**Hand-over after the customer visit: driverless pallet truck with lifting forks**

The customer equips factories and warehouses with driverless transport and runs the trucks under its own fleet software. It wants a truck that fetches Euro pallets from the floor and sets them on conveyors and stations without a driver. It expects to take 300 a year.

**Load**
- Euro pallets to EN 13698-1, entered from the short end. There are two openings, each 227.5 mm wide and 100 mm high, beside a 145 mm centre block. The floor under the openings is free.
- 1,200 kg, centred 600 mm from the heel of the forks.
- Stations are up to 850 mm high. A full lift with full load takes at most 10 s.

**Size and travel**
- At most 2,150 mm long, 950 mm wide and 2,350 mm high at any fork height, and at most 900 kg.
- At least 1.3 m/s with full load on level indoor concrete.
- It must turn round within a radius of 1,750 mm.

**Site**
- There are no floor markings or wires. Goods and people up to 1.8 m high stand around it and keep moving.
- People share the aisles, so ISO 3691-4 applies.
- Staff must be able to stop it, and to take over and drive it by hand from beside it. Whatever they hold to do so must take a 500 N pull.
- IP52.

**Energy and service**
- At least 4 hours between charges, with half the time spent driving loaded and ten full lifts an hour.
- It recharges unattended. The sites' chargers are 48 V.
- The customer's technicians change batteries on site by hand, so no battery piece may weigh more than 35 kg.

Processes and suppliers are open.

**Design reasoning**

## What the brief adds up to

The load is 1,200 × 9.81 = 11.8 kN, 600 mm behind the heel. The hard case is that load at full height. The second is a person hanging on the hand control with 500 N.

## Decisions

**1. Legs under the load, no counterweight.** With 1,180 mm of fork, the 2,150 mm limit leaves 970 mm of body. A counterbalanced truck with its front axle right at the heel and its mass centred in that body needs 1,200 × 600 / 485 = 1,480 kg. The limit is 900 kg. So two legs run back under the forks to load rollers at y 1,520, and the load centre at y 1,357 lies ahead of them.

**2. Forks and legs share the pallet's openings.**
- Each fork is a 180 mm channel of 5 mm S355. The gap between forks is 200 mm and they span 560 mm. That leaves 27 mm beside the centre block and 20 mm outside.
- Lowered, the fork tops are at 88 mm, or 89 mm with the anti-slip pads, so 11 mm stay free above.
- The 85 mm rollers stand in windows in the fork tops, 3 mm below the surface.
- Two 15 x 45 mm bars stiffen each channel, and a 15 mm plate doubles its root. Just past that plate, 5.9 kN × 612 mm on 30.1 cm³ gives about 120 MPa.
- Each leg is a welded box, 60 mm high. The payload's share gives 5.1 kN × 990 mm / 62.8 cm³ = 81 MPa at the bulkhead.

**3. One steered drive wheel.** Two driven wheels side by side would turn the truck about their own axle and drag the fixed load rollers sideways. A single wheel that steers ±90° turns the truck about the point midway between the rollers. The bumper's corner then swings at 1,565 mm.
- *Traction:* rolling takes 1,980 kg × 9.81 × 0.02 = 390 N, or 45 N m at the 230 mm wheel. Accelerating at 0.5 m/s² brings this to 159 N m. The 1.5 kW motor and 24:1 gearbox give 105 N m rated and 300 N m peak. At 3,000 rpm the truck runs 1.5 m/s.
- *Steering:* even with the truck's whole mass and the payload's share on this wheel, turning on the spot takes about 0.8 × 9.2 kN × 19 mm = 140 N m. The drive gives 200 N m through 213:1.
- The gearbox hangs from a four-point slewing bearing. The bearing's and the steering motor's pilots sit in two bores milled in one set-up, which fixes the gear centres.

**4. A short ram and chains.** A direct ram with 900 mm of stroke on the same foot would reach 375 + 126 + 900 + 45 + 900 = 2,346 mm, which uses up the height limit before any cover. A 526 mm ram under two chain sheaves lifts the forks 1,052 mm, to 1,140 mm, inside a fixed mast.
- With about 120 kg of carriage, the ram carries 2 × 1,320 × 9.81 = 25.9 kN. On a 50 mm bore with 5% seal loss that is 139 bar of the 160 available.
- Taken as a free-standing column 709 mm long, from the gland to the sheave axle, the 35 mm rod buckles at 76 kN.
- Each leaf chain carries 6.5 kN and breaks at 44 kN.
- The uprights are 65 x 90 x 12 mm channels in S355. Guide rollers 520 mm apart take the load's moment, 11.8 kN × 727 mm = 8.6 kN m. That is 72 MPa in each upright.
- Shimmed bronze pads take side thrust, because a welded mast will not hold its gauge exactly.

**5. A tiller that steers by wire.** A radio pendant would let the operator stand in the truck's path. A tiller keeps him at its end, behind a belly switch that reverses the truck. A mechanical link would swing the tiller whenever the truck steers itself, so a sensor reads its ±40° and the wheel follows 2.25:1. It drives only when 60 to 85° down, where the belly pad leads. The 500 N pull, square to the arm, gives 340 N m in the two pivot lugs, or 112 MPa in S235. With one hand at the end of the 14 mm grip bar, it gives 500 N × 135 mm / 269 mm³ = 250 MPa in S355.

**6. Sight.** Safety scanners sit at both front corners, with their blind sectors turned into the body. A third looks back between the legs. With no floor markings, the truck finds its way by a lidar. Its window is at 2,060 mm, above the 1.8 m goods. Five depth cameras look for what these planes miss. A safety controller, not the drives, releases the brake.

**7. Two batteries beside the motor.** Driving loaded half the time takes about 415 W, electronics 210 W and lifting 65 W. Two 48 V, 50 Ah packs hold 4.8 kWh, and 80% of that lasts 5.6 h. One 58 kg pack would break the 35 kg limit. Two of 29 kg slide out sideways, one on each side of the motor. Copper pads behind a notch in the bumper charge them.

## Making 300 a year

- **Chassis, mast, carriage:** laser-cut plate and sawn stock, welded. Threads and reamed holes in the plates follow welding, so distortion does not move them.
- **Sheet covers:** laser cut, folded or rolled.
- **Cap, hood, head nose, carriage cover, console bezel:** thermoformed ABS. One-sided tools suit large shells at this number, and the shapes carry 1.5° of draft.
- **Tiller shells, lamp lenses, console ledge:** injection moulded. The shells and lenses need bosses inside.
- **Cylinder, gears, sheaves:** turned, milled and hobbed.
- **Bought:** motors, gearbox, bearings, chains, power pack, batteries, sensors, controllers.

## Moving cables

- The traction motor's leads hang in a loop over the steering axis. Its spare length is an estimate to be tested at both locks.
- The carriage's leads run in an energy chain of 48 mm bend radius.

## Putting it together

1. Weld, tap and coat the chassis with legs and mast.
2. Fit rollers, castors, charging pads and low sensors.
3. Lower the bench-built drive module through the drive plate.
4. Slide the carriage in from above, then fit the cylinder and chains.
5. Slide in the shelf with electronics and power pack, then the batteries.
6. Fit top frame, console, guard pane, cap, tiller and head.
7. Fit bumper, skirt and side covers.

For service, the side covers come off for the batteries. With the tiller held down, the cap lifts and slides forward off the electronics.

## Against the brief

| Target | Verdict |
|---|---|
| Euro pallet | Met: 11 mm above, 20 mm or more at the sides |
| 1,200 kg | The load's static stresses above, 120 MPa or less in S355; fatigue of the welds and bending of the mast's flanges under the rollers to be worked out, proof load to be tested |
| 850 mm stations | Met in height: setting down takes 850 + 100 = 950 mm, and the forks reach 1,140 mm. The legs, 85 mm high at the rollers, must run in under the station; the customer has yet to confirm that its stations leave this room. Pallets can be fetched only from the floor or from about 200 mm up |
| Lift in 10 s | Met: 1,052 / 130 = 8.1 s |
| 2,150 x 950 x 2,350 mm | Met: 1,934 x 824 x 2,110 mm, tiller parked |
| 900 kg | Estimated at 780 kg; to be weighed |
| 1.3 m/s | Met: 1.5 m/s |
| 1,750 mm radius | Met: 1,565 mm |
| Sight over 1.8 m | Met with the forks low: 2,060 mm. A tall raised load hides the rear; whether the remaining view can guide the truck onto a station has to be worked out |
| No floor markings | Lidar and computer fitted; navigation to be tested |
| ISO 3691-4 | To be tested |
| Stop and drive by hand | Two stop buttons on the cap and the tiller fitted; driving by hand fails with the computer until the safety controller has its own line to the drives; braking to be tested |
| 500 N on the hand control | 112 MPa in the lugs, 250 MPa in the grip bar; the bar's welds, pivot, swivel spindle with its weld, and stop to be tested |
| IP52 | Missed as designed: the covers have no gaskets yet, and their finger slots and fan outlets stand open. Every seam and hole round the electrics needs a seal, and every air opening a fine filter; dust, dripping water and cooling must then be tested |
| 4 h | Estimated 5.6 h; to be tested |
| Unattended 48 V charging | Pads fitted; docking at the sites' chargers to be tested |
| 35 kg battery piece | Met: 29 kg |
| 300 a year | Processes chosen for it; not costed |

What these choices cost, and leave open:
- The rear scanner sees under a pallet only once it is lifted 190 mm, and a carriage raised just off its lowest position hides the view even when empty. The safety controller therefore blocks travel toward the forks below that height, unless they are empty and fully lowered. It reads the wire encoder, the height switches and the pallet sensors, which are set to trip only as a pallet reaches the heel. This rules out fetching from stations under about 200 mm high. Only the belly switch overrides the block: it backs the truck off a trapped operator at any fork height, at creep speed and only until the pad is free. That short move can be blind, and this hazard is still open: the risk assessment must set its greatest speed and distance before release.
- Trapped oil alone holds the load. A burst valve shuts if the hose fails, but that is not enough for work under the forks. Each truck therefore comes with a steel prop, a 60 x 60 x 4 mm tube 500 mm long, whose foot plate has a lip down each side of the leg. It stands on a leg at the heel, and the empty forks are lowered onto it; 120 kg of carriage puts 1.3 MPa in the tube. It does not ride on the truck, and the model leaves it out.
- Driving by hand still needs the computer running, so staff cannot take over once it fails. The safety controller must get its own line to the drives for the tiller's commands; the model has none yet.
- The load rollers stand only 380 mm apart, so sideways stability with a raised load must be tested. The safety controller caps speed by fork height and steering angle. Its limits have yet to be taken from that test, and they cost time at the stations.
- The legs clear the floor by 18 mm, which suits level floors only.

## Narrow below, open to dust

Besides the open points above, two needs hold up the release. The speed limits for a raised load protect people, and wait for the stability test. The customer asked for IP52, and the model that follows has neither the seals nor the fine filters: the run of each seal, the closing of the finger slots and the fans' airflow through finer filters have to be worked out first.

design.py (build123d, millimetres) builds the pieces and their assembly, and ends with product, the parts list, where each made piece names the folder of its shop programs. Part 1 of 6:

FILE: design.py
"""Driverless pallet jack, 1,200 kg: x across, y from the bumper toward the fork tips, z up."""
import math
from functools import cache

from build123d import *


# ---- Envelope and chassis
LENGTH, HALF = 1934, 410
PLATE = 20                                  # chassis plate
CLEARANCE = 25                              # floor to bumper
CORNER = 45                                 # upright corners of bumper, covers and lamps
DECK_Z, DRIVE_Z = 103, 355                  # undersides of deck and drive plate
DECK_TOP, DRIVE_TOP = DECK_Z + PLATE, DRIVE_Z + PLATE
BULKHEAD_Y = 510
CORE_X, NOSE_Y, NOSE_T = 160, 88, 10        # the box round the drive wheel
FRAME_X, FRAME_T, FRAME_TOP = 401, 6, 1097  # side frames
FRAME_LOW, FRAME_TAB = 216, (350, 184)      # a side frame's lower edge, and the tab that stands in the light gap
WALL_T, WALL_HALF = 5, 372                  # back wall
CROSS_Z, UPPER_Z, UPPER_T = 900, 1041, 4    # mast cross bar and top frame
UPPER_TOP = UPPER_Z + UPPER_T
SHELF_Z, SHELF_T = 715, 4
SHELF_TOP = SHELF_Z + SHELF_T
BUMPER_T, BUMPER_END = 5, 540
CHEEK_T, CORNER_PLATE_T = 10, 6
CHEEK_X = HALF - BUMPER_T - CHEEK_T
CHEEK_REAR, CHEEK_KNEE = 600, 190
BUMPER_SCREWS = [(526, 55), (526, 95)]
BUMPER_LUGS = [(-80, 40), (80, 40)]
CHARGE_HOLE, LEAD_HOLE = (-220, 330), (-60, 490)
GROMMETS = {"plate": 62, "lead": 24, "wall": 30, "post": 20}       # diameters of the cable holes

# ---- Legs, load rollers and castors
LEG_X, LEG_HALF, LEG_LOW, LEG_TOP, LEG_TIP, LEG_T = 190, 66, 18, 78, 1608, 10
LEG_GAP = LEG_HALF - PLATE
LOAD_Y, LOAD_D, LOAD_W, LOAD_AXLE = 1520, 85, 86, 20
LOAD_PLAY = 1.2                             # end play of a roller and its spacers between the welded, coated leg bars
CASTOR_X, CASTOR_Y, CASTOR_D, CASTOR_TRAIL = 300, 200, 75, 28
CASTOR_HOLES = [(x, y) for x in (-40, 40) for y in (-30, 30)]

# ---- Drive module
DRIVE_Y, WHEEL_D, WHEEL_W = 250, 230, 75
AXLE_Z = WHEEL_D / 2
MODULE, RING_TEETH, PINION_TEETH, BACKLASH, GEAR_W = 3, 96, 18, 0.15, 20
GEAR_CENTRES = MODULE * (RING_TEETH + PINION_TEETH) / 2
STEER_Y = DRIVE_Y + GEAR_CENTRES
GEAR_Z, SLEW_Z, SLEW_BORE, SLEW_RACE, SLEW_D = 315, 335, 170, 220, 275
FLANGE_T = 15
FLANGE_TOP = DRIVE_TOP + FLANGE_T
MOTOR_Z, MOTOR_H, BRAKE_H, ENCODER_H = 395, 205, 50, 30
LAYSHAFT_X, HELICAL_RATIO, BEVEL_RATIO = 75, 4, 6
PINION_BORE, KEY = 20, 6
FLANGE_BOLTS = [(x, y) for x in (-135, 135) for y in (130, 445)]
FLANGE_DOWELS = [(-100, 460), (100, 460)]
STEER_BOLTS = [(x, y) for x in (-38, 38) for y in (-38, 38)]
SLEW_PILOT, STEER_PILOT, PILOT_PLAY = 228, 62, 0.13     # the two bores that set the gears' centres
STEER_STOP, STOP_BLOCK_ANGLE, STOP_BLOCK_R = 95, 30, 128
STOP_BLOCK, STOP_BLOCK_HOLES = (30, 50, 35), [(0, -16), (0, 16)]
MOTOR_FLANGE_T, CAM_T, CAM_RADII, SWITCH_GAP = 12, 6, (69, 110), 2
CAM_Z = MOTOR_Z + MOTOR_FLANGE_T

# ---- Mast, cylinder and carriage
MAST_IN, MAST_OUT, MAST_Y, MAST_DEPTH, MAST_WALL, MAST_TOP = 175, 240, 530, 90, 12, 1788
GREASE_Z = 1365                             # the thrust pads are greased through a hole in each upright
MAST_FOOT_H = 60
TRACK_Y = MAST_Y + MAST_DEPTH / 2
TOP_T = 12
TOP_SCREWS = [(x, y) for x in (198, 222) for y in (MAST_Y + MAST_WALL / 2, MAST_Y + MAST_DEPTH - MAST_WALL / 2)]      # two in each flange keep an upright from twisting
LIFT = 1052
STROKE = LIFT / 2
RAM_Y, BORE, BARREL_D, ROD_D, ROD_THREAD, ROD_END = 588, 50, 60, 35, 20, 22
BASE_H, SPIGOT_H, PISTON_H, GLAND_D, GLAND_H, GLAND_GRIP = 72, 20, 54, 72, 75, 30
BARREL_TOP = DRIVE_TOP + BASE_H + PISTON_H + STROKE
PORT_Z, BASE_SCREWS = 27, [(-18, 0), (18, 0)]
PORT_FACE, PORT_DEPTH, PORT_SEAL_T, ROD_PLAY = (23, 2.5), 14, 1.5, 0.08
WELD_BEVEL, GUIDE_T, LAND_PLAY = 3, 1.5, 0.6            # guide rings keep piston and gland off the steel
OIL_WAYS = [(8, 36), (6, BASE_H - PORT_Z)]  # diameter and depth, from the port and from the top
END_THREAD, STOP_D = 18, 25
BREATHER, BREATHER_THREAD, OIL_RECESS = (0, 26), (5, 6), (26, 1.5)
SPANNER_HOLE, GLAND_PINS, PISTON_PINS = (4.5, 5), [(-26, 0), (26, 0)], [(-17, 0), (17, 0)]      # for a pin spanner
SHEAVE_Z, SHEAVE_PITCH, SHEAVE_W, SHEAVE_AXLE, SPACER_W, CHAIN_D = 1255, 42, 34, 25, 4, 12
CROSSHEAD_HALF, CROSSHEAD_DROP = 30, 55
CHAIN_X = CROSSHEAD_HALF + SPACER_W + SHEAVE_W / 2
COLLAR_BORE, COLLAR_LIP = 65, 3             # passes the barrel's weld; a bush then fills it
COLLAR_Z, LUG_Z, TAKE_UP = BARREL_TOP - GLAND_GRIP - COLLAR_LIP - PLATE, 470, 30     # fixed and moving chain anchors
ROLLER_D, ROLLER_W, ROLLER_BORE, ROLLER_X, ROLLER_Z = 65.5, 26, 30, 186, (125, 645)
ROLLER_CHEEK_X, PAD_D, PAD_T = 150, 40, 12.5
SHIM_T, SHIMS = 0.5, 6                      # under each thrust pad; 0 to 12 of them set 0.5 of play a side, for uprights up to 6 off their gauge
STOP_X = ROLLER_X + ROLLER_W / 2
STOP_LENGTH = MAST_TOP - ROLLER_Z[1] - ROLLER_D / 2 - LIFT
CARRIAGE_Y, CARRIAGE_HALF, CARRIAGE_TOP = 645, 320.8, 562
HEEL_Y = CARRIAGE_Y + PLATE
RIB_DEPTH, RIB_KNEE, RIB_TOP = 38, 170, 235
HEEL_TAPER, HEEL_TOE = 60, 3                # length of the heel plate's taper, and its thickness at the toe
HEEL_BEVEL = 13                             # at the heel plate's root, 45 degrees, for a single-bevel butt weld (ISO 9692-1)
CABLE_X, ARCH_Z, CABLE_CHAIN_D, CHAIN_END_Z = -105, 1200, 15, (1000, 520)      # energy chain, and its ends on the cross bar and the carriage
CHAIN_END_HALF, CHAIN_END_AXIS, CHAIN_END_HOLES = 20, 9.5, [(-19, 0), (19, 0)]
FORK_HALF, FORK_LOW, FORK_TOP, FORK_T, FORK_R = 90, 28, 88, 5, 10   # Euro pallet (EN 13698-1): openings 227.5 x 100
FORK_SEAM_Y, FORK_TAPER_Y, FORK_TIP_HALF, FORK_NOSE_LOW, FORK_BAR_T = 1786, 1820, 40, 43, 15
HEEL_PLATE = (2 * FORK_HALF, 80, 15)
FORK_PAD, FORK_PADS_Y = (148, 220, 1), (765, 1225)      # anti-slip pads
GUARD_Y, GUARD_TOP, GUARD_HALF, GUARD_T = 757, 112, 300, 3
GUARD_SCREWS = [(x, 130) for x in (-245, -120, 120, 245)]
SHIELD_Y, SHIELD_HALF, SHIELD_LOW, SHIELD_KNEE, SHIELD_TOP = 624, 325, 116, 385, 578
SHIELD_SCREWS, NICHE_DEPTH, NICHE_TOP, NICHE_HALF = (160, 350), 18, 370, (70, 135)      # half widths of the niche's floor and foot
FORK_CAMERA_Z, PALLET_SENSORS = 450, [(-60, 68), (60, 68)]
REAR_SCANNER_Y, REAR_SCANNER_Z, REAR_SCANNER_SCREWS = 592, 205, [(-16, 250), (16, 250)]      # hangs on the bulkhead

# ---- Body covers
SKIN, SKIN_X = 2, 409
SHELL, DRAFT, FORMED = 3, 1.5, 0.15         # wall and draft of the formed shells, and the room that their free side needs
MOULD_DRAFT, PILOT, BUTTON_HOLE = 1, 3.4, 16.25      # PILOT: for ST4.2 screws in plastic
SKIRT_LOW, COVER_LOW, COVER_TOP, COVER_LEAN, COVER_REAR, SLOT_HALF = 196, 381, 1068, 70, 480, 66
CREASE_LOW, CREASE_TOP, CREASE_ANGLE = 228, 100, 12
COVER_MID = (COVER_LOW + COVER_TOP) / 2
COVER_SCREWS = [*((452, z + dz) for z in (992, 442) for dz in (-9, 9)), (220, 395)]
SKIRT_SCREWS, SKIRT_LIP_SCREWS, SKIRT_STEP = [(490, 225)], [(-280, 18), (280, 18)], (230, 6)
COVER_HANGERS, COVER_HANGER = [(155, 757), (450, 757)], (40, 12, 5)       # a side cover hangs on them
PANEL_SCREWS = [(258, COVER_MID + dz) for dz in (-295, 0, 295)]
DISCONNECT_AT, DISCONNECT_HOLE, DISCONNECT_HOLES = (-315, 995), 42, [(-38, 0), (38, 0)]
FAN_X, FAN_Z, FAN_GUARD_T, FAN_HOLES = 315, 900, 1, [(x, y) for x in (-35.75, 35.75) for y in (-35.75, 35.75)]   # 80 mm fan
CAP_LOW, CAP_TOP, CAP_HALF, CAP_FRONT, CAP_REAR = 1074, 1235, 410.6, 69, 533
CAP_CHAMFER = [(CAP_HALF, COVER_REAR), (383, CAP_REAR)]
CAP_POSTS, CAP_POST_D = [(365, 240), (365, 420)], 25
CATCH_Z, CATCH_LUG, CATCH_AT, POT_MAGNET = (430, 960), (40, 30, 5), 24, (25, 7)
STOP_BUTTONS = [(-340, 465), (340, 465)]
LAMP_LEG, LAMP_H, LAMP_WALL, LAMP_R, LAMP_BOSS = 100, 52, 3, 12, 6
LAMP_BOARD, LAMP_PITCH, LAMP_INSET = (60, 26), 46, 46
BODY_LAMP, HEAD_LAMP = (SKIN_X, COVER_LEAN), (248.1, 642.1)      # outer corners
DIFFUSER_T, DIFFUSER_Z, DIFFUSER_X = 3, (124, 214), 338
DIFFUSER_SCREWS = (140, 198)
DIFFUSER_TABS = (130, 372)
STRIP_BOARD, STRIP_PITCH, STRIP_Y, STRIP_Z = (220, 24), 100, 330, 170
SCANNER_AT, SIDE_CAMERA_Y, SIDE_CAMERA_Z, BRACKET_H, BRACKET_REACH = (345, 64), 155, 250, 135, 45
CAMERA, CAMERA_PITCH, SCANNER_PITCH, SCANNER_H = (90, 25, 25), 45, 60, 80
SCANNER_W, SCANNER_BODY, SCANNER_PLUG = 95, 40, 10
CAMERA_WEB_X, BRACKET_T, BRACKET_PITCH, CAMERA_BRACKET_T = 379, 4, 44, 3
CHARGE_X, CHARGE_Y, CHARGE_H, PAD_X, CHARGE_PAD_T = -245, 55, 50, 50, 6
CHARGE_SCREWS, CHARGE_RECESS, CHARGE_WASHER = [(-108, 0), (108, 0)], (18, 25), (8.4, 16, 1.6)      # beside the pads and sunk deep
CHARGE_STUD, LUG_PALM, LUG_BARREL, DISC_SPRING = (0, 56), (14, 2.5), (11, 9, 30), (6.4, 14, 1.5)       # ring lug and DIN 6796 washer on each pad's stud
CHARGE_CLAMP_AT, CHARGE_LEADS = (-207, 272), [(12, 8), (-12, 8)]      # under the deck; place and diameter of plus and minus
HARNESS_HOLE = (235, 70)

# ---- Head, ducts and console
HOOD_LOW, HOOD_EAVE, HOOD_TOP, HOOD_HALF, HOOD_FRONT, HOOD_REAR, HOOD_RIDGE = 1685, 1866, 1905, 256, 470, 650, 70
HOOD_SCREWS = [(485, 1724), (485, 1835)]
NOSE_FRONT, NOSE_RIM, NOSE_BROW, NOSE_CHIN = 392, 500, 1800, 34
HEAD_CAMERA_X, POD, PLINTH, POD_T, POD_BEVEL, GLUE = 36, (168, 114, 16), (96, 84, 14), 12, 30, 0.2
CHIN_SCREWS = [(-110, -57), (110, -57)]
ROOF_ANTENNA_AT, ANTENNA_HOLE = (140, 560), 8.5
POST, POST_Y, POST_TOP, POST_WALL, PLUG_T, LIDAR_TRAY_T = (50, 40), 525, 2008, 4, 6, 6
LIDAR_PLATE, LIDAR_PLATE_T, LIDAR_CORNER, LIDAR_CHAMFER, LIDAR_D, LIDAR_LEAD, PLUG_LEAD = 116, 16, 16, 9, 87, 16, 13.5
LIDAR_Z, LIDAR_FOOT_D = POST_TOP + PLUG_T + LIDAR_TRAY_T + LIDAR_PLATE_T, 96
LIDAR_HOLES, PLUG_HOLES = [(x, y) for x in (-26, 26) for y in (-26, 26)], [(-16, 0), (16, 0)]
POST_SCREWS = (1822, 1852)
DUCT_Y, DUCT_TOP, DUCT_SCREWS = 472, 1684, (1079, 1209, 1520, 1650)
PANE_Y, PANE_T, PANE_HALF, PANE_SCREW_X, PANE_HOLE = 521, 5, MAST_IN - SKIN - 3, 155, 5.5
PANE_Z, PANE_R = (UPPER_TOP + 2, MAST_TOP - 3), 6
CONSOLE_Y, CONSOLE_LEAN, CONSOLE_T, CONSOLE_R, STEM_HALF = 466, 5, 5, 8, 65
BEZEL_HALF, BEZEL_Z, BEZEL_DEPTH = 153, (258, 440), 72
DISPLAY, DISPLAY_AT, DISPLAY_WINDOW = (246, 156, 66), (-13, 349), (234, 144)
VESA = [(x, y) for x in (-37.5, 37.5) for y in (-37.5, 37.5)]      # VESA 75
CONSOLE_BUTTONS, BEZEL_SCREWS, CONSOLE_FEET = [(128, z) for z in (392, 349, 306)], (288, 410), [(-40, 520), (40, 520)]
BEZEL_SLOT = (-28, -4, 299, 399, 8)         # in its right side
DISPLAY_HOLE = (75, 349)
LEDGE_SIZE, LEDGE_LOW, LEDGE_CHIN = (190, 108, 42), 210, [(-80, 0), (-108, 24)]
LEDGE_SCREWS, LEDGE_BUTTONS = [(-38, 228), (38, 228)], [(-45, -84), (45, -84)]

# ---- Tiller, measured from its pivot along the arm
PIVOT, TILLER_LEAN, TILLER_SWING = (0, 65, 545), 4, 90
ARM, ARM_WALL, ARM_START, ARM_LENGTH, KNEE, NECK_LENGTH = (90, 40), 3, 95, 592, 53, 85
WELL_HALF, WELL_T, WELL_FRONT, WELL_BACK, WELL_FOOT_T, WELL_TOP = 60, 4, -22, 42, 12, 520
WELL_BOLTS = [(-85, 70), (85, 70)]
TILLER_PIN, HUB_D, HUB_HALF, BUSH_D, HUB_PIN = 16, 25, 24.8, 18, 5
LUG_X, LUG_T, STRUT_EYE, STRUT_FOOT, STRUT_PIN, STRUT_LUG_T = 12.5, 8, (-29, 27), (44, 402), 8, 5
BUFFER_AT, TAIL, TAIL_DROP, TILLER_STOP = 470, 44, 12, (20, 10)
CLAMP_AT, CLAMP_L, CLAMP_H, CLAMP_AXIS, CLAMP_HOLES = 385, 30, 30, 17, [(-44, 0), (44, 0)]
MOTOR_LEADS = [(-30, 8), (-18, 8), (-6, 8), (6, 7), (17, 5), (27, 5)]       # place and diameter
SADDLE_AT, SADDLE_L, SADDLE_H, SADDLE_HOLES, WELL_HOLE_AT = 200, 16, 14, [(-18, 0), (18, 0)], 240      # where the tiller's leads are gripped and leave the well
TILLER_LEADS = [(-5, 5), (5, 3)]            # place and diameter
ARM_CLAMPS, ARM_CLAMP_HALF, ARM_CLAMP_HOLES, ARM_LEAD_Y = (117, 558), 17, [(0, -9), (0, 9)], 3       # the lead's clamps in the arm, whose screws show on its front
HANDLE_ROWS = [(0, 90, -20, 20, 8), (36, 100, -34, 26, 15), (156, 100, -34, 30, 15), (190, 78, -24, 28, 14)]
HANDLE_WALL, HANDLE_HALF, GRIP_D, GRIP_REACH, GRIP_AT, LOOP_AT, THROTTLE_W = 3, 50, 28, 205, 138, 54, 22
HANDLE_BOSSES = [(x * s, z) for x, z in ((20, 26), (24, 170)) for s in (-1, 1)]
LOOP_BOSSES = [(-GRIP_REACH, 105), (GRIP_REACH, 105)]
SPINE_X, SPINE_T, SPINE_HALF, SPINE_ROOT = 32, 6, 14, 45
BAR_D, BAR_HALF, BAR_SEATS, THROTTLE_PEG, BELLY_NECK = 14, 170, (100, 160), 20, (24, 14)
BELLY_TILT, BELLY_STROKE, BELLY_GAP, BELLY_NOSE = 15, 8, 3.5, -52      # the pad slides across the head's tip
HANDLE_BUTTONS = [(-20, 84), (20, 84), (0, 128)]
NECK_SCREWS, LEAD_Y = [(21, 46), (21, 68)], 8
NODE_Z, NODE_HOLES = (40, 72), [(6, 48), (6, 64)]

# ---- The tiller's upright swivel
SWIVEL_Y, SWIVEL_TURN = 48, 40
YOKE_Z, YOKE_T, YOKE_IN, YOKE_CHEEK_T, YOKE_FRONT, YOKE_REAR = DRIVE_TOP + 3, 12, 26, 10, -26, 24
YOKE_TOP, YOKE_HALF = YOKE_Z + YOKE_T, YOKE_IN + YOKE_CHEEK_T
SWIVEL_BEARING, SWIVEL_BLOCK, SWIVEL_BORE = (30, 55, 13), (100, 70, 70), 48        # 6006
SWIVEL_Z, SPINDLE_END_D, SPRING_Z, SWIVEL_SENSOR_Z = DRIVE_Z - SWIVEL_BLOCK[2], 20, 270, 246
SWIVEL_BOLTS, SWIVEL_BRACKET_HOLES = [(x, y) for x in (-38, 38) for y in (-22, 22)], [(-15, 25), (15, 25)]
EYE_R, EYE_D, EYE_BOLT, SPRING_D, SPRING_WIRE, SPRING_LENGTH, SPRING_TAB_X = 39, 4, 50, 20, 2.5, 125, 195
NUT_FACE = (16, 2)                          # spot face for the eye's lock nut
ANGLE_SENSOR_H, ANGLE_SENSOR_HOLES = 12, [(0, -21), (0, 21)]

# ---- Batteries, hydraulics and electronics
BATTERY, BATTERY_Y, BATTERY_Z = (190, 290, 260), 290, 415
BATTERY_BAR, BATTERY_BAR_T, BATTERY_BAR_HOLES = 40, 6, [(-165, 22), (165, 22)]
BATTERY_X, BATTERY_TOP = FRAME_X - BATTERY_BAR_T - BATTERY[0] / 2, BATTERY_Z + BATTERY[2]
CRADLE_T, CRADLE_X, TRAY_T, TRAY_HALF, TRAY_STOP = 8, (225, 365), 3, BATTERY[1] / 2 + 0.5, -BATTERY[0] / 2 - 4
PUMP_Y, PUMP_AXIS, PUMP_BOLTS, HOSE_Y = 440, 76, [(-36, 425), (36, 425)], 478
HOSE_D, HOSE_BEND, HOSE_LEG, HOSE_LEAN = 13, 100, 80, 30        # DN6 (EN 857); it leaves its elbow leaning, and bows back to the pump
ELBOW_REACH, ELBOW_FERRULE, ELBOW_NUT, VALVE_MOUTH = 24, 45, 8, 36
PANEL_Y, PANEL_T, PANEL_TOP, PANEL_FEET = 340, 5, 1030, [(x, 364) for x in (-345, 0, 345)]
SHELF_SCREWS, UPPER_SCREWS = [(195, 738), (425, 738)], [(205, 1020), (425, 1020)]
SPEAKER_AT, WIRE_ENCODER_AT, HEIGHT_SWITCHES = (335, 432), (78, 620), [(-160, 540), (-160, 870)]
SPEAKER_HOLES, WIRE_ENCODER_HOLES = ([(0, -y), (0, y)] for y in (40, 46))
UNITS = {  # place on the electronics plate, width, height, depth
    "Traction controller": ((-285, 800), 180, 120, 60),
    "Steering controller": ((-115, 800), 130, 100, 45),
    "Main contactor": ((10, 835), 90, 60, 70),
    "Charge contactor": ((125, 762), 90, 60, 70),
    "Pump contactor": ((125, 835), 90, 60, 70),
    "Fuse box": ((15, 766), 120, 66, 40),
    "Converter": ((290, 800), 160, 100, 45),
    "Computer": ((-258, 952), 240, 135, 70),
    "Safety controller": ((-15, 952), 225, 136, 66),
    "Ethernet switch": ((335, 952), 80, 120, 40),
}
BLOCKS = {  # the 48 V distribution blocks: place on the shelf, and rows of four terminals
    "pack plus": ((200, 178), 1),
    "switched plus": ((152, 178), 1),
    "drives plus": ((-146, 178), 1),
    "minus": ((-196, 178), 2),
}
BLOCK_PITCH, BLOCK_H, BLOCK_HOLES = 22, 40, [(0, -54), (0, 54)]
POWER_BOARD, POWER_BOARD_AT, BOARD_T, BOARD_GAP = (150, 90), (197, 952), 1.6, 6
POWER_PLUGS = [(x, y) for y in (-28, 28) for x in range(-54, 55, 27)]
LAMP_PLUG, STRIP_PLUG = (0, 7), (-50, 7)
POWER_BOARD_HOLES = [(x, y) for x in (-70, 0, 70) for y in (-40, 40)]

# ---- ISO metric screws
PITCH = {3: 0.5, 4: 0.7, 5: 0.8, 6: 1, 8: 1.25, 10: 1.5, 12: 1.75, 14: 1.5, 20: 2.5}
CLEAR = {3: 3.4, 4: 4.5, 5: 5.5, 6: 6.6, 8: 9, 10: 11, 12: 13.5}
CLINCH_HOLE = 8.7                           # for M6 self-clinching nuts
CUT = Mode.SUBTRACT
X, Y, Z = Vector(1, 0, 0), Vector(0, 1, 0), Vector(0, 0, 1)
SIDES = (1, -1)


def tan(angle):
    return math.tan(math.radians(angle))


def polar(radius, count, start=0):
    return [(radius * math.cos(a), radius * math.sin(a)) for a in (math.radians(start + 360 * k / count) for k in range(count))]


def both(points):
    """The points and their mirror images across the middle."""
    return [(s * p[0], *p[1:]) for s in SIDES for p in points]


def symmetric(points):
    """A closed outline from its right half."""
    return [*points, *((-p[0], *p[1:]) for p in reversed(points))]


def shifted(points, dx, dy):
    return [(x + dx, y + dy) for x, y in points]


def swung(points, angle):
    """The points, turned about the origin."""
    return [tuple(Vector(p).rotate(Axis.Z, angle))[:2] for p in points]


def at(origin, way=Z, x=None):
    """A place whose z points the given way."""
    way = Vector(way)
    return Plane(origin, x_dir=x or (Y if abs(way.X) > 0.9 else X), z_dir=way).location


def spot(place, x=0, y=0, z=0):
    return (place * Pos(x, y, z)).position


INNER_BOLTS, OUTER_BOLTS = polar(97.5, 6, 30), polar(125, 6)
MOTOR_BOLTS, BRAKE_BOLTS, ENCODER_BOLTS, WHEEL_BOLTS = polar(76, 4, 45), polar(56, 3, 90), polar(35, 2), polar(40, 5, 90)
STOP_BLOCKS = [Pos(0, DRIVE_Y, FLANGE_TOP) * Rot(0, 0, a) * Pos(STOP_BLOCK_R, 0, 0) for a in (STOP_BLOCK_ANGLE, 180 - STOP_BLOCK_ANGLE)]
BATTERY_SCREWS = [(BATTERY_Y + y, BATTERY_TOP + BATTERY_BAR_T - drop) for y, drop in BATTERY_BAR_HOLES]
BLOCK_SCREWS = [hole for place, _ in BLOCKS.values() for hole in shifted(BLOCK_HOLES, *place)]
ARM_SCREWS = [hole for z in ARM_CLAMPS for hole in shifted(ARM_CLAMP_HOLES, 0, z)]
LAMP_HOLES = shifted(polar(LAMP_PITCH / 2, 2, 135), LAMP_INSET, LAMP_INSET)
TILLER = Pos(PIVOT) * Rot(-TILLER_LEAN, 0, 0)
NECK = TILLER * Pos(0, 0, ARM_LENGTH) * Rot(-KNEE, 0, 0)
HANDLE = NECK * Pos(0, 0, NECK_LENGTH)
BELLY = HANDLE * Pos(0, 0, HANDLE_ROWS[-1][0])
BELLY_GUIDE = Rot(-BELLY_TILT, 0, 0)        # on the belly switch; its y is the way that the pad is pushed
CONSOLE = Pos(0, CONSOLE_Y, UPPER_TOP) * Rot(-CONSOLE_LEAN, 0, 0)
LEDGE = Pos(0, -FORMED, LEDGE_LOW) * Rot(-DRAFT, 0, 0)        # on the console
CHIN = Pos(0, NOSE_FRONT, NOSE_BROW) * Rot(90 + NOSE_CHIN, 0, 0) * Pos(0, -64, 0)     # z is the head cameras' line of sight
CAMERA_SETBACK = 31


# ======== Sketch and solid features

def outline(points, mode=Mode.ADD):
    """A polygon; a third number rounds that corner."""
    with BuildSketch(mode=Mode.PRIVATE) as shape:
        Polygon(*[p[:2] for p in points], align=None)
        for p in points:
            if len(p) > 2 and p[2]:
                fillet(shape.vertices().sort_by_distance((p[0], p[1], 0))[0], p[2])
    add(shape.sketch, mode=mode)


def pad(x0, x1, y0, y1, radius=0, mode=Mode.ADD):
    with Locations(((x0 + x1) / 2, (y0 + y1) / 2)):
        if radius:
            RectangleRounded(abs(x1 - x0), abs(y1 - y0), radius, mode=mode)
        else:
            Rectangle(abs(x1 - x0), abs(y1 - y0), mode=mode)


def window(x0, x1, y0, y1, radius=0):
    pad(x0, x1, y0, y1, radius, CUT)


def holes(points, d):
    with Locations(*points):
        Circle(d / 2, mode=CUT)


def strip(points, thickness, radius):
    """The section of a folded sheet: one face runs through the points, the metal lies to its left, and radius is inside each bend."""
    ps = [Vector(*p[:2]) for p in points]
    ways = [(b - a).normalized() for a, b in zip(ps, ps[1:])]
    near, far = [], []
    for k, p in enumerate(ps):
        a, b = ways[max(k - 1, 0)], ways[min(k, len(ways) - 1)]
        q = p + Z.cross(a + b) * (thickness / (1 + a.dot(b)))
        turn, r = a.cross(b).Z, points[k][2] if len(points[k]) > 2 else radius
        bent = abs(turn) > 1e-6
        near.append((p.X, p.Y, bent * (r + thickness * (turn > 0))))
        far.append((q.X, q.Y, bent * (r + thickness * (turn < 0))))
    outline(near + far[::-1])


def teeth(count):
    """The outline of an involute spur gear, 20 degrees, with a tooth on x."""
    pitch = MODULE * count / 2
    base, root, tip = pitch * math.cos(math.radians(20)), pitch - 1.25 * MODULE, pitch + MODULE
    involute = lambda r: math.tan(a := math.acos(min(base / r, 1))) - a
    half = lambda r: (math.pi * MODULE / 2 - BACKLASH) / (2 * pitch) + involute(pitch) - involute(r)
    point = lambda r, a: (r * math.cos(a), r * math.sin(a))
    start, step = max(base, root), 2 * math.pi / count
    radii = (start, (start + tip) / 2, tip)
    with BuildLine(mode=Mode.PRIVATE) as rim:
        for a in (k * step for k in range(count)):
            for s in SIDES:
                ThreePointArc(*[point(r, a + s * half(r)) for r in radii])
                if root < start:
                    Line(point(root, a + s * half(start)), point(start, a + s * half(start)))
            ThreePointArc(point(tip, a - half(tip)), point(tip, a), point(tip, a + half(tip)))
            ThreePointArc(point(root, a + half(start)), point(root, a + step / 2), point(root, a + step - half(start)))
    make_face(rim.edges())


def block(x0, x1, y0, y1, z0, z1, radius=0, mode=Mode.ADD):
    """A box between these planes, with its upright edges rounded."""
    with BuildSketch(Plane.XY.offset(z0), mode=Mode.PRIVATE) as plan:
        pad(x0, x1, y0, y1, radius)
    extrude(plan.sketch, z1 - z0, dir=Z, mode=mode)


def spun(profile):
    """The solid that a half section (radius, z) gives about z."""
    with BuildPart(mode=Mode.PRIVATE) as body:
        with BuildSketch(Plane.XZ):
            outline(profile)
        revolve(axis=Axis.Z)
    return body.part


def turned(profile, place=Location(), mode=Mode.ADD):
    add(place * spun(profile), mode=mode)


def sleeve(bore, d, z0, z1, edge=0):
    """The half section of a ring or disc, with its outer edges chamfered."""
    rim = [(d / 2 - edge, z0), (d / 2, z0 + edge), (d / 2, z1 - edge), (d / 2 - edge, z1)] if edge else [(d / 2, z0), (d / 2, z1)]
    return [(bore / 2, z0), *rim, (bore / 2, z1)]


def bosses(plane, points, d, height, mode=Mode.ADD):
    with Locations(plane), Locations(*points):
        Cylinder(d / 2, height, align=(Align.CENTER, Align.CENTER, Align.MIN), mode=mode)


def drilled(plane, points, d, depth):
    """Plain holes, from the plane down into the piece."""
    bosses(plane.offset(-depth), points, d, depth, CUT)


def sunk_tool(plane, points, profile):
    tool = spun(profile)
    with Locations(plane), Locations(*points):
        add(tool, mode=CUT)


def tapped(plane, points, m, depth):
    """Blind threads: the tap drill goes three pitches deeper and ends in its point."""
    core, floor = round(m - PITCH[m] + 0.01, 1) / 2, depth + 3 * PITCH[m]
    sunk_tool(plane, points, [(0, 0), (m / 2, 0), (m / 2, -depth), (core, -depth), (core, -floor), (0, -floor - core / tan(59))])


def countersunk(plane, points, m, depth):
    """Through holes for ISO 10642 heads, 2.24 d across."""
    head, r = 1.12 * m, CLEAR[m] / 2
    sunk_tool(plane, points, [(0, 0), (head, 0), (r, r - head), (r, -depth), (0, -depth)])


def facet(a, b, c, inset=0):
    """Cuts away what lies outside the plane through three points, which run anticlockwise as seen from outside."""
    a, b, c = Vector(a), Vector(b), Vector(c)
    split(bisect_by=Plane(a, z_dir=(b - a).cross(c - a)).offset(-inset), keep=Keep.BOTTOM)


def facets(a, b, c, inset=0):
    """A facet and its mirror image."""
    facet(a, b, c, inset)
    facet(*[(-p[0], p[1], p[2]) for p in (a, c, b)], inset)


def sharp_edges(solid):
    """The edges at which two faces meet without a blend."""
    normals = {}
    for face in solid.faces():
        for edge in face.edges():
            normals.setdefault(edge, []).append(face.normal_at(edge @ 0.5))
    return [edge for edge, pair in normals.items() if pair[0].dot(pair[-1]) < 0.999]


def mirrored(piece):
    with BuildPart() as p:
        add(mirror(piece, Plane.YZ, mode=Mode.PRIVATE))
    return p.part


def lying(z):
    return Plane.XY.offset(z)


def across(y):
    """Sketch axes x and z; it faces the bumper."""
    return Plane.XZ.offset(-y)


def along(x):
    """Sketch axes y and z; it faces right."""
    return Plane.YZ.offset(x)


def under(z):
    """Faces down; sketch axes x and -y."""
    return Plane((0, 0, z), x_dir=X, z_dir=-Z)


# ======== Chassis weldment

@cache
def make_deck():
    half = HALF - BUMPER_T
    with BuildPart() as p:
        with BuildSketch():
            outline(symmetric([(half, BUMPER_T, CORNER - BUMPER_T), (half, BULKHEAD_Y)]))
            holes([(0, DRIVE_Y)], 290)
            holes([CHARGE_HOLE], GROMMETS["plate"])
            holes(both(shifted(CASTOR_HOLES, CASTOR_X, CASTOR_Y)), 10)
            holes(shifted(CHARGE_SCREWS, CHARGE_X, CHARGE_Y), 8)
            holes([CHARGE_CLAMP_AT], 6)
        extrude(amount=PLATE)
        countersunk(lying(PLATE), BUMPER_LUGS, 8, PLATE)
    return p.part


@cache
def make_drive_plate():
    brackets = [(x, y + dy) for x, y in (SCANNER_AT, (CAMERA_WEB_X - BRACKET_REACH, SIDE_CAMERA_Y)) for dy in (-BRACKET_PITCH / 2, BRACKET_PITCH / 2)]
    with BuildPart() as p:
        with BuildSketch():
            outline(symmetric([(FRAME_X, 5, 40), (FRAME_X, BULKHEAD_Y)]))
            holes([(0, DRIVE_Y)], 312)
            holes([(0, STEER_Y)], 76)
            holes(both([HARNESS_HOLE]), GROMMETS["plate"])
            holes(FLANGE_BOLTS, 12)
            holes(FLANGE_DOWELS, 8)
            holes(WELL_BOLTS, 10)
            holes([(0, SWIVEL_Y)], SWIVEL_BORE + 2)
            holes([LEAD_HOLE], GROMMETS["lead"])
            holes(SKIRT_LIP_SCREWS, 5)
        extrude(amount=PLATE)
        countersunk(lying(PLATE), both(brackets), 6, PLATE)
        countersunk(lying(PLATE), shifted(SWIVEL_BOLTS, 0, SWIVEL_Y), 8, PLATE)
    return p.part


@cache
def make_bulkhead():
    with BuildPart() as p:
        with BuildSketch(across(0)):
            pad(-CHEEK_X, CHEEK_X, CLEARANCE, DRIVE_TOP)
            holes(both([(DIFFUSER_TABS[1], z) for z in DIFFUSER_SCREWS]), 5)
            holes(REAR_SCANNER_SCREWS, 6)
            holes([(0, REAR_SCANNER_Z - SCANNER_BODY / 2)], GROMMETS["lead"])
        extrude(amount=-PLATE)
    return p.part


@cache
def make_right_core_wall():
    with BuildPart() as p:
        with BuildSketch(along(0)):
            pad(NOSE_Y + NOSE_T, BULKHEAD_Y, DECK_TOP, DRIVE_Z)
        extrude(amount=PLATE)
        tapped(along(PLATE), shifted(STRIP_HOLES, STRIP_Y, STRIP_Z), 3, 8)
    return p.part


@cache
def make_left_core_wall():
    return mirrored(make_right_core_wall())


@cache
def make_nose_plate():
    with BuildPart() as p:
        with BuildSketch(across(0)):
            pad(-CORE_X - PLATE, CORE_X + PLATE, DECK_TOP, DRIVE_Z)
            holes(both([(DIFFUSER_TABS[0], z) for z in DIFFUSER_SCREWS]), 5)
        extrude(amount=-NOSE_T)
    return p.part


@cache
def make_corner_cheek():
    with BuildPart() as p:
        with BuildSketch(along(-CHEEK_T / 2)):
            outline([(BULKHEAD_Y, CLEARANCE), (CHEEK_REAR, CLEARANCE, 8), (CHEEK_REAR, CHEEK_KNEE, 18), (MAST_Y + 7, DRIVE_TOP), (BULKHEAD_Y, DRIVE_TOP)])
            holes(BUMPER_SCREWS, 6)
        extrude(amount=CHEEK_T)
    return p.part


@cache
def make_right_corner_plate():
    with BuildPart() as p:
        with BuildSketch(along(MAST_OUT)):
            strip([(CHEEK_REAR, CLEARANCE + 8), (CHEEK_REAR, CHEEK_KNEE), (MAST_Y + 7.7, DRIVE_TOP - 2)], CORNER_PLATE_T, 12)
        extrude(amount=CHEEK_X - MAST_OUT)
        block(MAST_OUT, LEG_X + LEG_HALF + 10, MAST_Y, CHEEK_REAR, 0, LEG_TOP + 10, mode=CUT)
    return p.part


@cache
def make_left_corner_plate():
    return mirrored(make_right_corner_plate())


@cache
def make_right_side_frame():
    half, r, (tab, foot) = COVER_HANGER[0] / 2, COVER_HANGER[1] / 2, FRAME_TAB
    with BuildPart() as p:
        with BuildSketch(along(0)):
            outline([(235, FRAME_LOW, 10), (tab, FRAME_LOW, 5), (tab, foot, 5), (BULKHEAD_Y, foot), (BULKHEAD_Y, DRIVE_TOP),
                     (COVER_REAR - 2, DRIVE_TOP), (COVER_REAR - 2, UPPER_Z, 5), (466, FRAME_TOP, 5),
                     (175, FRAME_TOP, 5), (175, 1030, 10), (112, 980, 10), (112, DRIVE_Z + 5, 5), (235, DRIVE_Z + 5, 10)])
            window(BATTERY_Y - BATTERY[1] / 2 - 6, BATTERY_Y + BATTERY[1] / 2 + 6, BATTERY_Z - 5, BATTERY_Z + BATTERY[2] + 25, 4)     # the battery slides out here
            window(160, 432, 775, 985, 25)
            holes(COVER_SCREWS + SKIRT_SCREWS, 5)
            for y, z in COVER_HANGERS:
                window(y - half - 8, y + half + 0.3, z - r, z + r + 0.5, r)
        extrude(amount=FRAME_T)
        countersunk(along(FRAME_T), SHELF_SCREWS + UPPER_SCREWS + BATTERY_SCREWS, 6, FRAME_T)
    return p.part


@cache
def make_left_side_frame():
    return mirrored(make_right_side_frame())


WALL_CABLE_HOLES = [(CABLE_X, 880), (WIRE_ENCODER_AT[0], WIRE_ENCODER_AT[1] - 110)]


@cache
def make_back_wall():
    x, z = WIRE_ENCODER_AT
    with BuildPart() as p:
        with BuildSketch(across(0)):
            outline(symmetric([(WALL_HALF, DRIVE_TOP), (WALL_HALF, UPPER_Z), (MAST_OUT, UPPER_Z), (MAST_OUT, CROSS_Z)]))
            holes([(0, DRIVE_TOP + PORT_Z)], 30)
            holes(WALL_CABLE_HOLES, GROMMETS["wall"])
            holes(both([(FAN_X, FAN_Z)]), 76)
            holes(both(shifted(FAN_HOLES, FAN_X, FAN_Z)), 4)
            holes(both(PANEL_SCREWS) + shifted(WIRE_ENCODER_HOLES, x, z) + shifted(DISCONNECT_HOLES, *DISCONNECT_AT), 5)
            holes([DISCONNECT_AT], DISCONNECT_HOLE)
            holes(HEIGHT_SWITCHES, 12)
        extrude(amount=-WALL_T)
    return p.part


@cache
def make_cross_bar():
    with BuildPart() as p:
        with BuildSketch(across(0)):
            outline(symmetric([(MAST_OUT, CROSS_Z), (MAST_OUT, UPPER_Z - 60), (MAST_IN + 5, UPPER_Z - 60, 10), (MAST_IN + 5, UPPER_Z)]))
            holes(shifted(CHAIN_END_HOLES, CABLE_X, CHAIN_END_Z[0]), 5)
        extrude(amount=-PLATE)
        tapped(lying(UPPER_Z), shifted(CONSOLE_FEET, 0, -BULKHEAD_Y), 8, 14)
    return p.part


@cache
def make_right_mast():
    """Both uprights are clamped on gauge bars between their webs for welding, which keeps them parallel; shims on the carriage take up what is left."""
    with BuildPart() as p:
        with BuildSketch(lying(LEG_TOP)):
            pad(MAST_IN, MAST_OUT, MAST_Y, MAST_Y + MAST_DEPTH)
            window(MAST_IN, MAST_OUT - MAST_WALL, MAST_Y + MAST_WALL, MAST_Y + MAST_DEPTH - MAST_WALL)
        extrude(amount=MAST_TOP - LEG_TOP)
        tapped(lying(MAST_TOP), TOP_SCREWS, 6, 16)
        drilled(along(MAST_OUT), [(TRACK_Y, GREASE_Z)], 9, MAST_WALL)
        tapped(Plane(at((MAST_IN, 0, 0), -X, Z)), [(z, TOP_SCREWS[0][1]) for z in DUCT_SCREWS], 5, 13)
    return p.part


@cache
def make_left_mast():
    return mirrored(make_right_mast())


@cache
def make_mast_foot():
    """Spreads an upright's bending moment along its leg."""
    with BuildPart() as p:
        block((MAST_IN - MAST_OUT) / 2, (MAST_OUT - MAST_IN) / 2, 0, PLATE, 0, MAST_FOOT_H)
    return p.part


@cache
def make_cylinder_foot():
    with BuildPart() as p:
        with BuildSketch():
            outline(symmetric([(55, MAST_Y), (55, RAM_Y + 34, 10)]))
            holes(shifted(BASE_SCREWS, 0, RAM_Y), CLEAR[8])
        extrude(amount=PLATE)
    return p.part


@cache
def make_foot_gusset():
    with BuildPart() as p:
        with BuildSketch(along(-LEG_T / 2)):
            outline([(MAST_Y, 200), (MAST_Y + 15, 200), (RAM_Y + 24, DRIVE_Z - 15), (RAM_Y + 24, DRIVE_Z), (MAST_Y, DRIVE_Z)])
        extrude(amount=LEG_T)
    return p.part


@cache
def make_cylinder_collar():
    with BuildPart() as p:
        with BuildSketch():
            outline(symmetric([(72, MAST_Y), (72, RAM_Y - 15, 10), (49, RAM_Y + 8, 10), (23, RAM_Y + 47, 15)]))
            holes([(0, RAM_Y)], COLLAR_BORE)
            holes(both([(CHAIN_X, RAM_Y - SHEAVE_PITCH)]), CLEAR[12])
        extrude(amount=PLATE)
    return p.part


BUSH_LENGTH = PLATE + COLLAR_LIP - 0.2


@cache
def make_collar_bush():
    """Steadies the barrel in the collar."""
    bore, r, lip = BARREL_D / 2 + 0.2, COLLAR_BORE / 2 - 0.15, BUSH_LENGTH - PLATE
    with BuildPart() as p:
        turned([(bore, 0), (r + 3, 0), (r + 3, lip), (r, lip), (r, BUSH_LENGTH - 1), (r - 1, BUSH_LENGTH), (bore, BUSH_LENGTH)])
    return p.part


@cache
def make_leg_bar():
    middle = (LEG_LOW + LEG_TOP) / 2
    with BuildPart() as p:
        with BuildSketch(along(-PLATE / 2)):
            outline([(MAST_Y, LEG_LOW), (LOAD_Y + 30, LEG_LOW, 30), (LEG_TIP, middle - 8, 6), (LEG_TIP, middle + 8, 6), (LOAD_Y + 30, LEG_TOP, 30), (MAST_Y, LEG_TOP)])
            holes([(LOAD_Y, LOAD_D / 2)], LOAD_AXLE)
        extrude(amount=PLATE)
        drilled(lying(LEG_TOP), [(0, LOAD_Y)], 8, LEG_TOP - LOAD_D / 2)
    return p.part


@cache
def make_leg_plate():
    with BuildPart() as p:
        with BuildSketch():
            pad(-LEG_GAP, LEG_GAP, MAST_Y, LOAD_Y - 55)
        extrude(amount=LEG_T)
    return p.part


@cache
def make_leg_nose():
    with BuildPart() as p:
        with BuildSketch():
            pad(-LEG_GAP, LEG_GAP, LOAD_Y + 52, LEG_TIP - 4)
        extrude(amount=LEG_T)
    return p.part


@cache
def make_battery_cradle():
    """Lifts a battery's tray over the side frame's sill."""
    half, floor = TRAY_HALF + TRAY_T + 0.5, BATTERY_Z - TRAY_T - DRIVE_TOP
    with BuildPart() as p:
        with BuildSketch(along(-CRADLE_T / 2)):
            outline(symmetric([(half + 16, 0), (half + 16, floor + 20, 6), (half, floor + 20, 4), (half, floor)]))
        extrude(amount=CRADLE_T)
    return p.part


@cache
def make_battery_tray():
    """The pack slides in on its floor, between its sides, up to its end stop."""
    start = TRAY_STOP + 2 * TRAY_T
    with BuildPart() as p:
        with BuildSketch(along(start)):
            strip([(TRAY_HALF, 40), (TRAY_HALF, 0), (-TRAY_HALF, 0), (-TRAY_HALF, 40)], TRAY_T, TRAY_T)
        extrude(amount=FRAME_X - 1 - BATTERY_X - start)
        with BuildSketch(across(0)):
            strip([(start + 10, 0), (TRAY_STOP, 0), (TRAY_STOP, 60)], TRAY_T, TRAY_T)
        extrude(amount=TRAY_HALF - 16, both=True)
        x, y = CAMERA_WEB_X - BRACKET_REACH - BATTERY_X, BATTERY_Y - SIDE_CAMERA_Y - BRACKET_PITCH / 2
        drilled(lying(0), [(x, -y), (x, y)], 16, TRAY_T)        # a driver reaches the camera bracket's screw here
    return p.part


@cache
def make_battery_bar():
    """An angle over the pack's outer top edge; it holds the pack down, and in against the end stop's pad."""
    leg, t = BATTERY_BAR, BATTERY_BAR_T
    with BuildPart() as p:
        with BuildSketch(across(0)):
            outline([(0, 0), (leg, 0), (leg, t), (t, t), (t, leg), (0, leg)])
        extrude(amount=BATTERY_BAR_HOLES[1][0] + 12, both=True)
        drilled(along(t), BATTERY_BAR_HOLES, 6, t)
    return p.part


@cache
def make_load_axle():
    with BuildPart() as p:
        turned(sleeve(0, LOAD_AXLE - 0.02, -LEG_HALF, LEG_HALF, 1))
    return p.part


@cache
def make_load_spacer():
    with BuildPart() as p:
        turned(sleeve(LOAD_AXLE + 0.2, 27, 0, LEG_GAP - (LOAD_W + LOAD_PLAY) / 2))
    return p.part


@cache
def make_sensor_bracket():
    """Carries a scanner under its foot, on either diagonal, or a camera on its web."""
    with BuildPart() as p:
        with BuildSketch(across(0)):
            strip([(-76, 0), (0, 0), (0, BRACKET_H), (-70, BRACKET_H)], BRACKET_T, BRACKET_T)
        extrude(amount=35, both=True)
        drilled(lying(BRACKET_H), [(-BRACKET_REACH, s * BRACKET_PITCH / 2) for s in SIDES], CLINCH_HOLE, BRACKET_T)
        drilled(lying(BRACKET_T), shifted(polar(SCANNER_PITCH / 2, 4, 45), -BRACKET_REACH, 0), CLEAR[5], BRACKET_T)
        drilled(along(0), [(s * CAMERA_PITCH / 2, SIDE_CAMERA_Z - DRIVE_Z + BRACKET_H) for s in SIDES], CLEAR[3], BRACKET_T)
    return p.part


@cache
def make_scanner_bracket():
    """The fork-side scanner hangs from it, 145 over the floor. It looks through the lowered carriage's window, and under a pallet that is lifted 190 or more."""
    with BuildPart() as p:
        with BuildSketch(along(0)):
            strip([(MAST_Y, REAR_SCANNER_SCREWS[0][1] + 15), (MAST_Y, REAR_SCANNER_Z), (REAR_SCANNER_Y + 42, REAR_SCANNER_Z)], BRACKET_T, BRACKET_T)
        extrude(amount=30, both=True)
        drilled(across(MAST_Y), REAR_SCANNER_SCREWS, CLEAR[6], BRACKET_T)
        drilled(lying(REAR_SCANNER_Z + BRACKET_T), [(0, REAR_SCANNER_Y + s * SCANNER_PITCH / 2) for s in SIDES], CLEAR[5], BRACKET_T)
    return p.part


CHARGE_PAD_HOLES, CHARGE_THREAD = [(0, -25), (0, 25)], 16


@cache
def make_charge_block():
    """Insulates the pads: over 30 of creepage lies between a pad and the nearest screw into the deck."""
    with BuildPart() as p:
        block(-125, 125, -40, 40, 0, CHARGE_H)
        drilled(under(0), CHARGE_SCREWS, CLEAR[8], CHARGE_H)
        drilled(under(0), CHARGE_SCREWS, *CHARGE_RECESS)
        tapped(under(0), both(shifted(CHARGE_PAD_HOLES, PAD_X, 0)), 6, CHARGE_THREAD)
    return p.part


@cache
def make_charge_pad():
    """A countersunk screw stands up through its tail as the stud for the lead's lug, so no thread in the copper is loaded."""
    with BuildPart() as p:
        with BuildSketch():
            outline(symmetric([(40, -38, 6), (40, 38, 6), (12, 38, 4), (12, 68, 6)]))
        extrude(amount=CHARGE_PAD_T)
        countersunk(under(0), [(x, -y) for x, y in (*CHARGE_PAD_HOLES, CHARGE_STUD)], 6, CHARGE_PAD_T)
    return p.part


# ======== Steering

FLANGE_BORES = [(DRIVE_Y, SLEW_PILOT), (STEER_Y, STEER_PILOT)]


@cache
def make_drive_flange(allowance=0):
    with BuildPart() as p:
        with BuildSketch():
            pad(-170, 170, 104, 474, 20)
            for y, d in FLANGE_BORES:
                holes([(0, y)], d - allowance)
            holes(shifted(OUTER_BOLTS, 0, DRIVE_Y), CLEAR[10])
            holes(FLANGE_BOLTS, CLEAR[12])
            holes(FLANGE_DOWELS, 8.1)
            holes(shifted(STEER_BOLTS, 0, STEER_Y), 8)
            holes([tuple(spot(place, *hole))[:2] for place in STOP_BLOCKS for hole in STOP_BLOCK_HOLES], 8)
        extrude(amount=FLANGE_T)
    return p.part


@cache
def make_steering_cam():
    """Turns with the motor. Its lug meets a stop block 5 degrees past each end of the steering's range; its rim covers the switch from straight ahead to one lock."""
    (inner, outer), (depth, width, _) = CAM_RADII, STOP_BLOCK
    flank = swung([(outer - 15, -width / 2), (STOP_BLOCK_R + depth / 2 - 3, -width / 2)], STOP_BLOCK_ANGLE - STEER_STOP)
    with BuildPart() as p:
        with BuildSketch():
            Circle(outer)
            Circle(inner, mode=CUT)
            outline(swung(symmetric([(outer, 0), (outer, outer)]), STOP_BLOCK_ANGLE), CUT)
            outline(symmetric(flank)[::-1])
            holes(MOTOR_BOLTS[2:], CLEAR[8])
        extrude(amount=CAM_T)
    return p.part


SWITCH_HEIGHT = CAM_Z + CAM_T / 2 - FLANGE_TOP


@cache
def make_stop_block():
    depth, width, height = STOP_BLOCK
    with BuildPart() as p:
        block(-depth / 2, depth / 2, -width / 2, width / 2, 0, height)
        drilled(lying(height), STOP_BLOCK_HOLES, CLEAR[8], height)
        drilled(along(depth / 2), [(0, SWITCH_HEIGHT)], 12, depth)
    return p.part

@cache
def make_ring_gear():
    with BuildPart() as p:
        with BuildSketch():
            teeth(RING_TEETH)
            holes([(0, 0)], SLEW_BORE)
            holes(INNER_BOLTS, CLEAR[10])
        extrude(amount=GEAR_W)
    return p.part


KEYWAY_TO = PINION_BORE / 2 + 2.8           # DIN 6885, 6 x 6


@cache
def make_steering_pinion():
    with BuildPart() as p:
        with BuildSketch():
            teeth(PINION_TEETH)
            holes([(0, 0)], PINION_BORE)
            window(0, KEYWAY_TO, -KEY / 2, KEY / 2)
        extrude(amount=GEAR_W + 4)
    return p.part


END_WASHER_T = 4


@cache
def make_end_washer():
    with BuildPart() as p:
        turned(sleeve(CLEAR[8], 32, 0, END_WASHER_T, 0.5))
    return p.part


# ======== Lift cylinder, crosshead and sheaves

@cache
def make_cylinder_base():
    step = BASE_H - SPIGOT_H
    with BuildPart() as p:
        turned([(0, 0), (BARREL_D / 2 - 1, 0), (BARREL_D / 2, 1), (BARREL_D / 2, step - WELD_BEVEL), (BARREL_D / 2 - WELD_BEVEL, step),
                (BORE / 2 - 0.1, step), (BORE / 2 - 0.1, BASE_H - 1), (BORE / 2 - 1.1, BASE_H), (0, BASE_H)])
        tapped(under(0), BASE_SCREWS, 8, 14)
        drilled(across(-BARREL_D / 2), [(0, PORT_Z)], *PORT_FACE)
        tapped(across(PORT_FACE[1] - BARREL_D / 2), [(0, PORT_Z)], 14, PORT_DEPTH)       # oil port, ISO 9974-1 M14 x 1.5: a flat face for a bonded seal
        for plane, place, (d, depth) in zip((across(-BARREL_D / 2), lying(BASE_H)), ((0, PORT_Z), (0, 0)), OIL_WAYS):
            sunk_tool(plane, [place], [(0, 0), (d / 2, 0), (d / 2, -depth), (0, -depth - d / 2 / tan(59))])
    return p.part


BARREL_LENGTH = BARREL_TOP - DRIVE_TOP - BASE_H + SPIGOT_H


@cache
def make_barrel():
    """Honed tube, bevelled for the base's weld, which lies 20 below the piston, and threaded M60 x 2 at the top."""
    with BuildPart() as p:
        turned([(BORE / 2, 0), (BARREL_D / 2 - WELD_BEVEL, 0), (BARREL_D / 2, WELD_BEVEL), (BARREL_D / 2, BARREL_LENGTH - 1.5), (BARREL_D / 2 - 1.5, BARREL_LENGTH),
                (BORE / 2 + 1, BARREL_LENGTH), (BORE / 2, BARREL_LENGTH - 3)])
    return p.part


WIPER_GROOVE, WIPER_MOUTH = (43, GLAND_H - 7, GLAND_H - 2), 40.5        # ISO 6195 housing A, 35 x 43 x 5
ROD_GUIDE_GROOVE = (ROD_D + 2 * GUIDE_T, GLAND_H - 28, GLAND_H - 13)     # for guide tape 15 wide


def spanner_holes(plane, points):
    d, depth = SPANNER_HOLE
    sunk_tool(plane, points, [(0, 0), (d / 2, 0), (d / 2, -depth), (0, -depth - d / 2 / tan(59))])


@cache
def make_gland():
    r, (groove, low, high), (seat, start, end) = (ROD_D + LAND_PLAY) / 2, WIPER_GROOVE, ROD_GUIDE_GROOVE
    with BuildPart() as p:
        turned([(BARREL_D / 2, 0), (GLAND_D / 2 - 1, 0), (GLAND_D / 2, 1), (GLAND_D / 2, GLAND_H - 4), (GLAND_D / 2 - 4, GLAND_H),
                (WIPER_MOUTH / 2, GLAND_H), (WIPER_MOUTH / 2, high), (groove / 2, high), (groove / 2, low), (r, low),
                (r, end), (seat / 2, end), (seat / 2, start), (r, start), (r, GLAND_GRIP + 1), (r + 1, GLAND_GRIP),
                (BARREL_D / 2 + 0.25, GLAND_GRIP), (BARREL_D / 2 + 0.25, GLAND_GRIP - 5), (BARREL_D / 2, GLAND_GRIP - 5)])
        drilled(lying(GLAND_H), [BREATHER], *BREATHER_THREAD)
        drilled(lying(GLAND_H), [BREATHER], BREATHER_THREAD[0] - PITCH[BREATHER_THREAD[0]], GLAND_H - GLAND_GRIP)
        spanner_holes(lying(GLAND_H), GLAND_PINS)
    return p.part


SEAL_GROOVE = (40, 18, 26)                  # ISO 5597 housing, 50 x 40 x 8
PISTON_GUIDE_GROOVES = [(BORE - 2 * GUIDE_T, z, z + 9.7) for z in (4, 40)]       # for guide tape 9.5 wide


@cache
def make_piston():
    with BuildPart() as p:
        turned(sleeve(0, BORE - LAND_PLAY, 0, PISTON_H, 1))
        for d, low, high in (SEAL_GROOVE, *PISTON_GUIDE_GROOVES):
            turned(sleeve(d, BORE, low, high), mode=CUT)
        tapped(lying(PISTON_H), [(0, 0)], ROD_THREAD, ROD_END + 2)
        drilled(under(0), [(0, 0)], *OIL_RECESS)        # lets the oil under the piston when it is down
        spanner_holes(under(0), PISTON_PINS)
    return p.part


ROD_Z = DRIVE_TOP + BASE_H + PISTON_H
ROD_LENGTH = SHEAVE_Z - CROSSHEAD_DROP - ROD_Z
ROD_RELIEF = (16.5, 5)


@cache
def make_piston_rod():
    r, m, (neck, width) = (ROD_D - ROD_PLAY) / 2, ROD_THREAD / 2, ROD_RELIEF
    end = [(0, -ROD_END), (m - 2, -ROD_END), (m, 2 - ROD_END), (m, -width), (neck / 2, -width), (neck / 2, 0), (r - 1, 0), (r, 3)]
    with BuildPart() as p:
        turned(end + [(x, ROD_LENGTH - z) for x, z in reversed(end)])
    return p.part


CROSSHEAD_DEPTH, CROSSHEAD_RISE, CROSSHEAD_CHAMFER = 50, 25, 6


@cache
def make_crosshead():
    with BuildPart() as p:
        block(-CROSSHEAD_HALF, CROSSHEAD_HALF, -CROSSHEAD_DEPTH / 2, CROSSHEAD_DEPTH / 2, -CROSSHEAD_DROP, CROSSHEAD_RISE)
        chamfer(p.edges().filter_by(Axis.X).group_by(Axis.Z)[-1], CROSSHEAD_CHAMFER)
        drilled(along(CROSSHEAD_HALF), [(0, 0)], SHEAVE_AXLE, 2 * CROSSHEAD_HALF)
        tapped(under(-CROSSHEAD_DROP), [(0, 0)], ROD_THREAD, ROD_END + 2)
        drilled(lying(CROSSHEAD_RISE), [(0, 0)], 8, CROSSHEAD_RISE)
    return p.part


AXLE_ENDS = (-CHAIN_X - SHEAVE_W / 2, CHAIN_X + SHEAVE_W / 2)


@cache
def make_sheave_axle():
    low, high = AXLE_ENDS[0] + 0.2, AXLE_ENDS[1] - 0.2
    with BuildPart() as p:
        turned(sleeve(0, SHEAVE_AXLE - 0.02, low, high, 1))
        tapped(lying(high), [(0, 0)], 8, END_THREAD)
        tapped(under(low), [(0, 0)], 8, END_THREAD)
    return p.part


SHEAVE_RIM, SHEAVE_GROOVE, SHEAVE_SEAT, SEAT_FIT = 88, 21, 52, 0.015        # N7 seats for 6205 bearings


@cache
def make_sheave():
    w, seat, rim, tread = SHEAVE_W / 2, (SHEAVE_SEAT - SEAT_FIT) / 2, SHEAVE_RIM / 2, SHEAVE_PITCH - CHAIN_D / 2
    side = [(seat - 3, SPACER_W / 2), (seat, SPACER_W / 2), (seat, w - 0.5), (seat + 0.5, w), (rim - 1, w), (rim, w - 1), (rim, SHEAVE_GROOVE / 2), (tread, SHEAVE_GROOVE / 2)]
    with BuildPart() as p:
        turned(side + [(r, -z) for r, z in reversed(side)])
    return p.part


@cache
def make_sheave_spacer():
    with BuildPart() as p:
        turned(sleeve(SHEAVE_AXLE + 0.2, 32, 0, SPACER_W))
    return p.part


# ======== Carriage and forks

@cache
def make_carriage_plate():
    notch = (LEG_X - LEG_HALF - 4, LEG_X + LEG_HALF + 4, FORK_TOP - FORK_T)
    foot = GUARD_HALF - 4                                   # below its cover the plate stays behind the heel guard
    with BuildPart() as p:
        with BuildSketch(across(0)):
            outline(symmetric([(notch[0], FORK_LOW), (notch[0], notch[2], 4), (notch[1], notch[2], 4), (notch[1], FORK_LOW),
                               (foot, FORK_LOW, 6), (foot, SHIELD_LOW + 4, 10), (CARRIAGE_HALF, SHIELD_LOW + 24, 10),
                               (CARRIAGE_HALF, SHIELD_KNEE - 6, 20), (188, CARRIAGE_TOP, 20)]))
            window(-56, 56, GUARD_TOP - 12, 300, 15)        # the scanner looks through here
            window(CABLE_X - 22, CABLE_X + 22, 300, 350, 12)        # for the leads
            holes(GUARD_SCREWS, 6)
            holes(shifted(CHAIN_END_HOLES, CABLE_X, CHAIN_END_Z[1]), 5)
            holes(both([(CAMERA_PITCH / 2, FORK_CAMERA_Z)]), CLEAR[3])
        extrude(amount=-PLATE)
        for s in SIDES:
            tapped(Plane(at((s * CARRIAGE_HALF, PLATE / 2, 0), s * X, Z)), [(z, 0) for z in SHIELD_SCREWS], 5, 12)
    return p.part
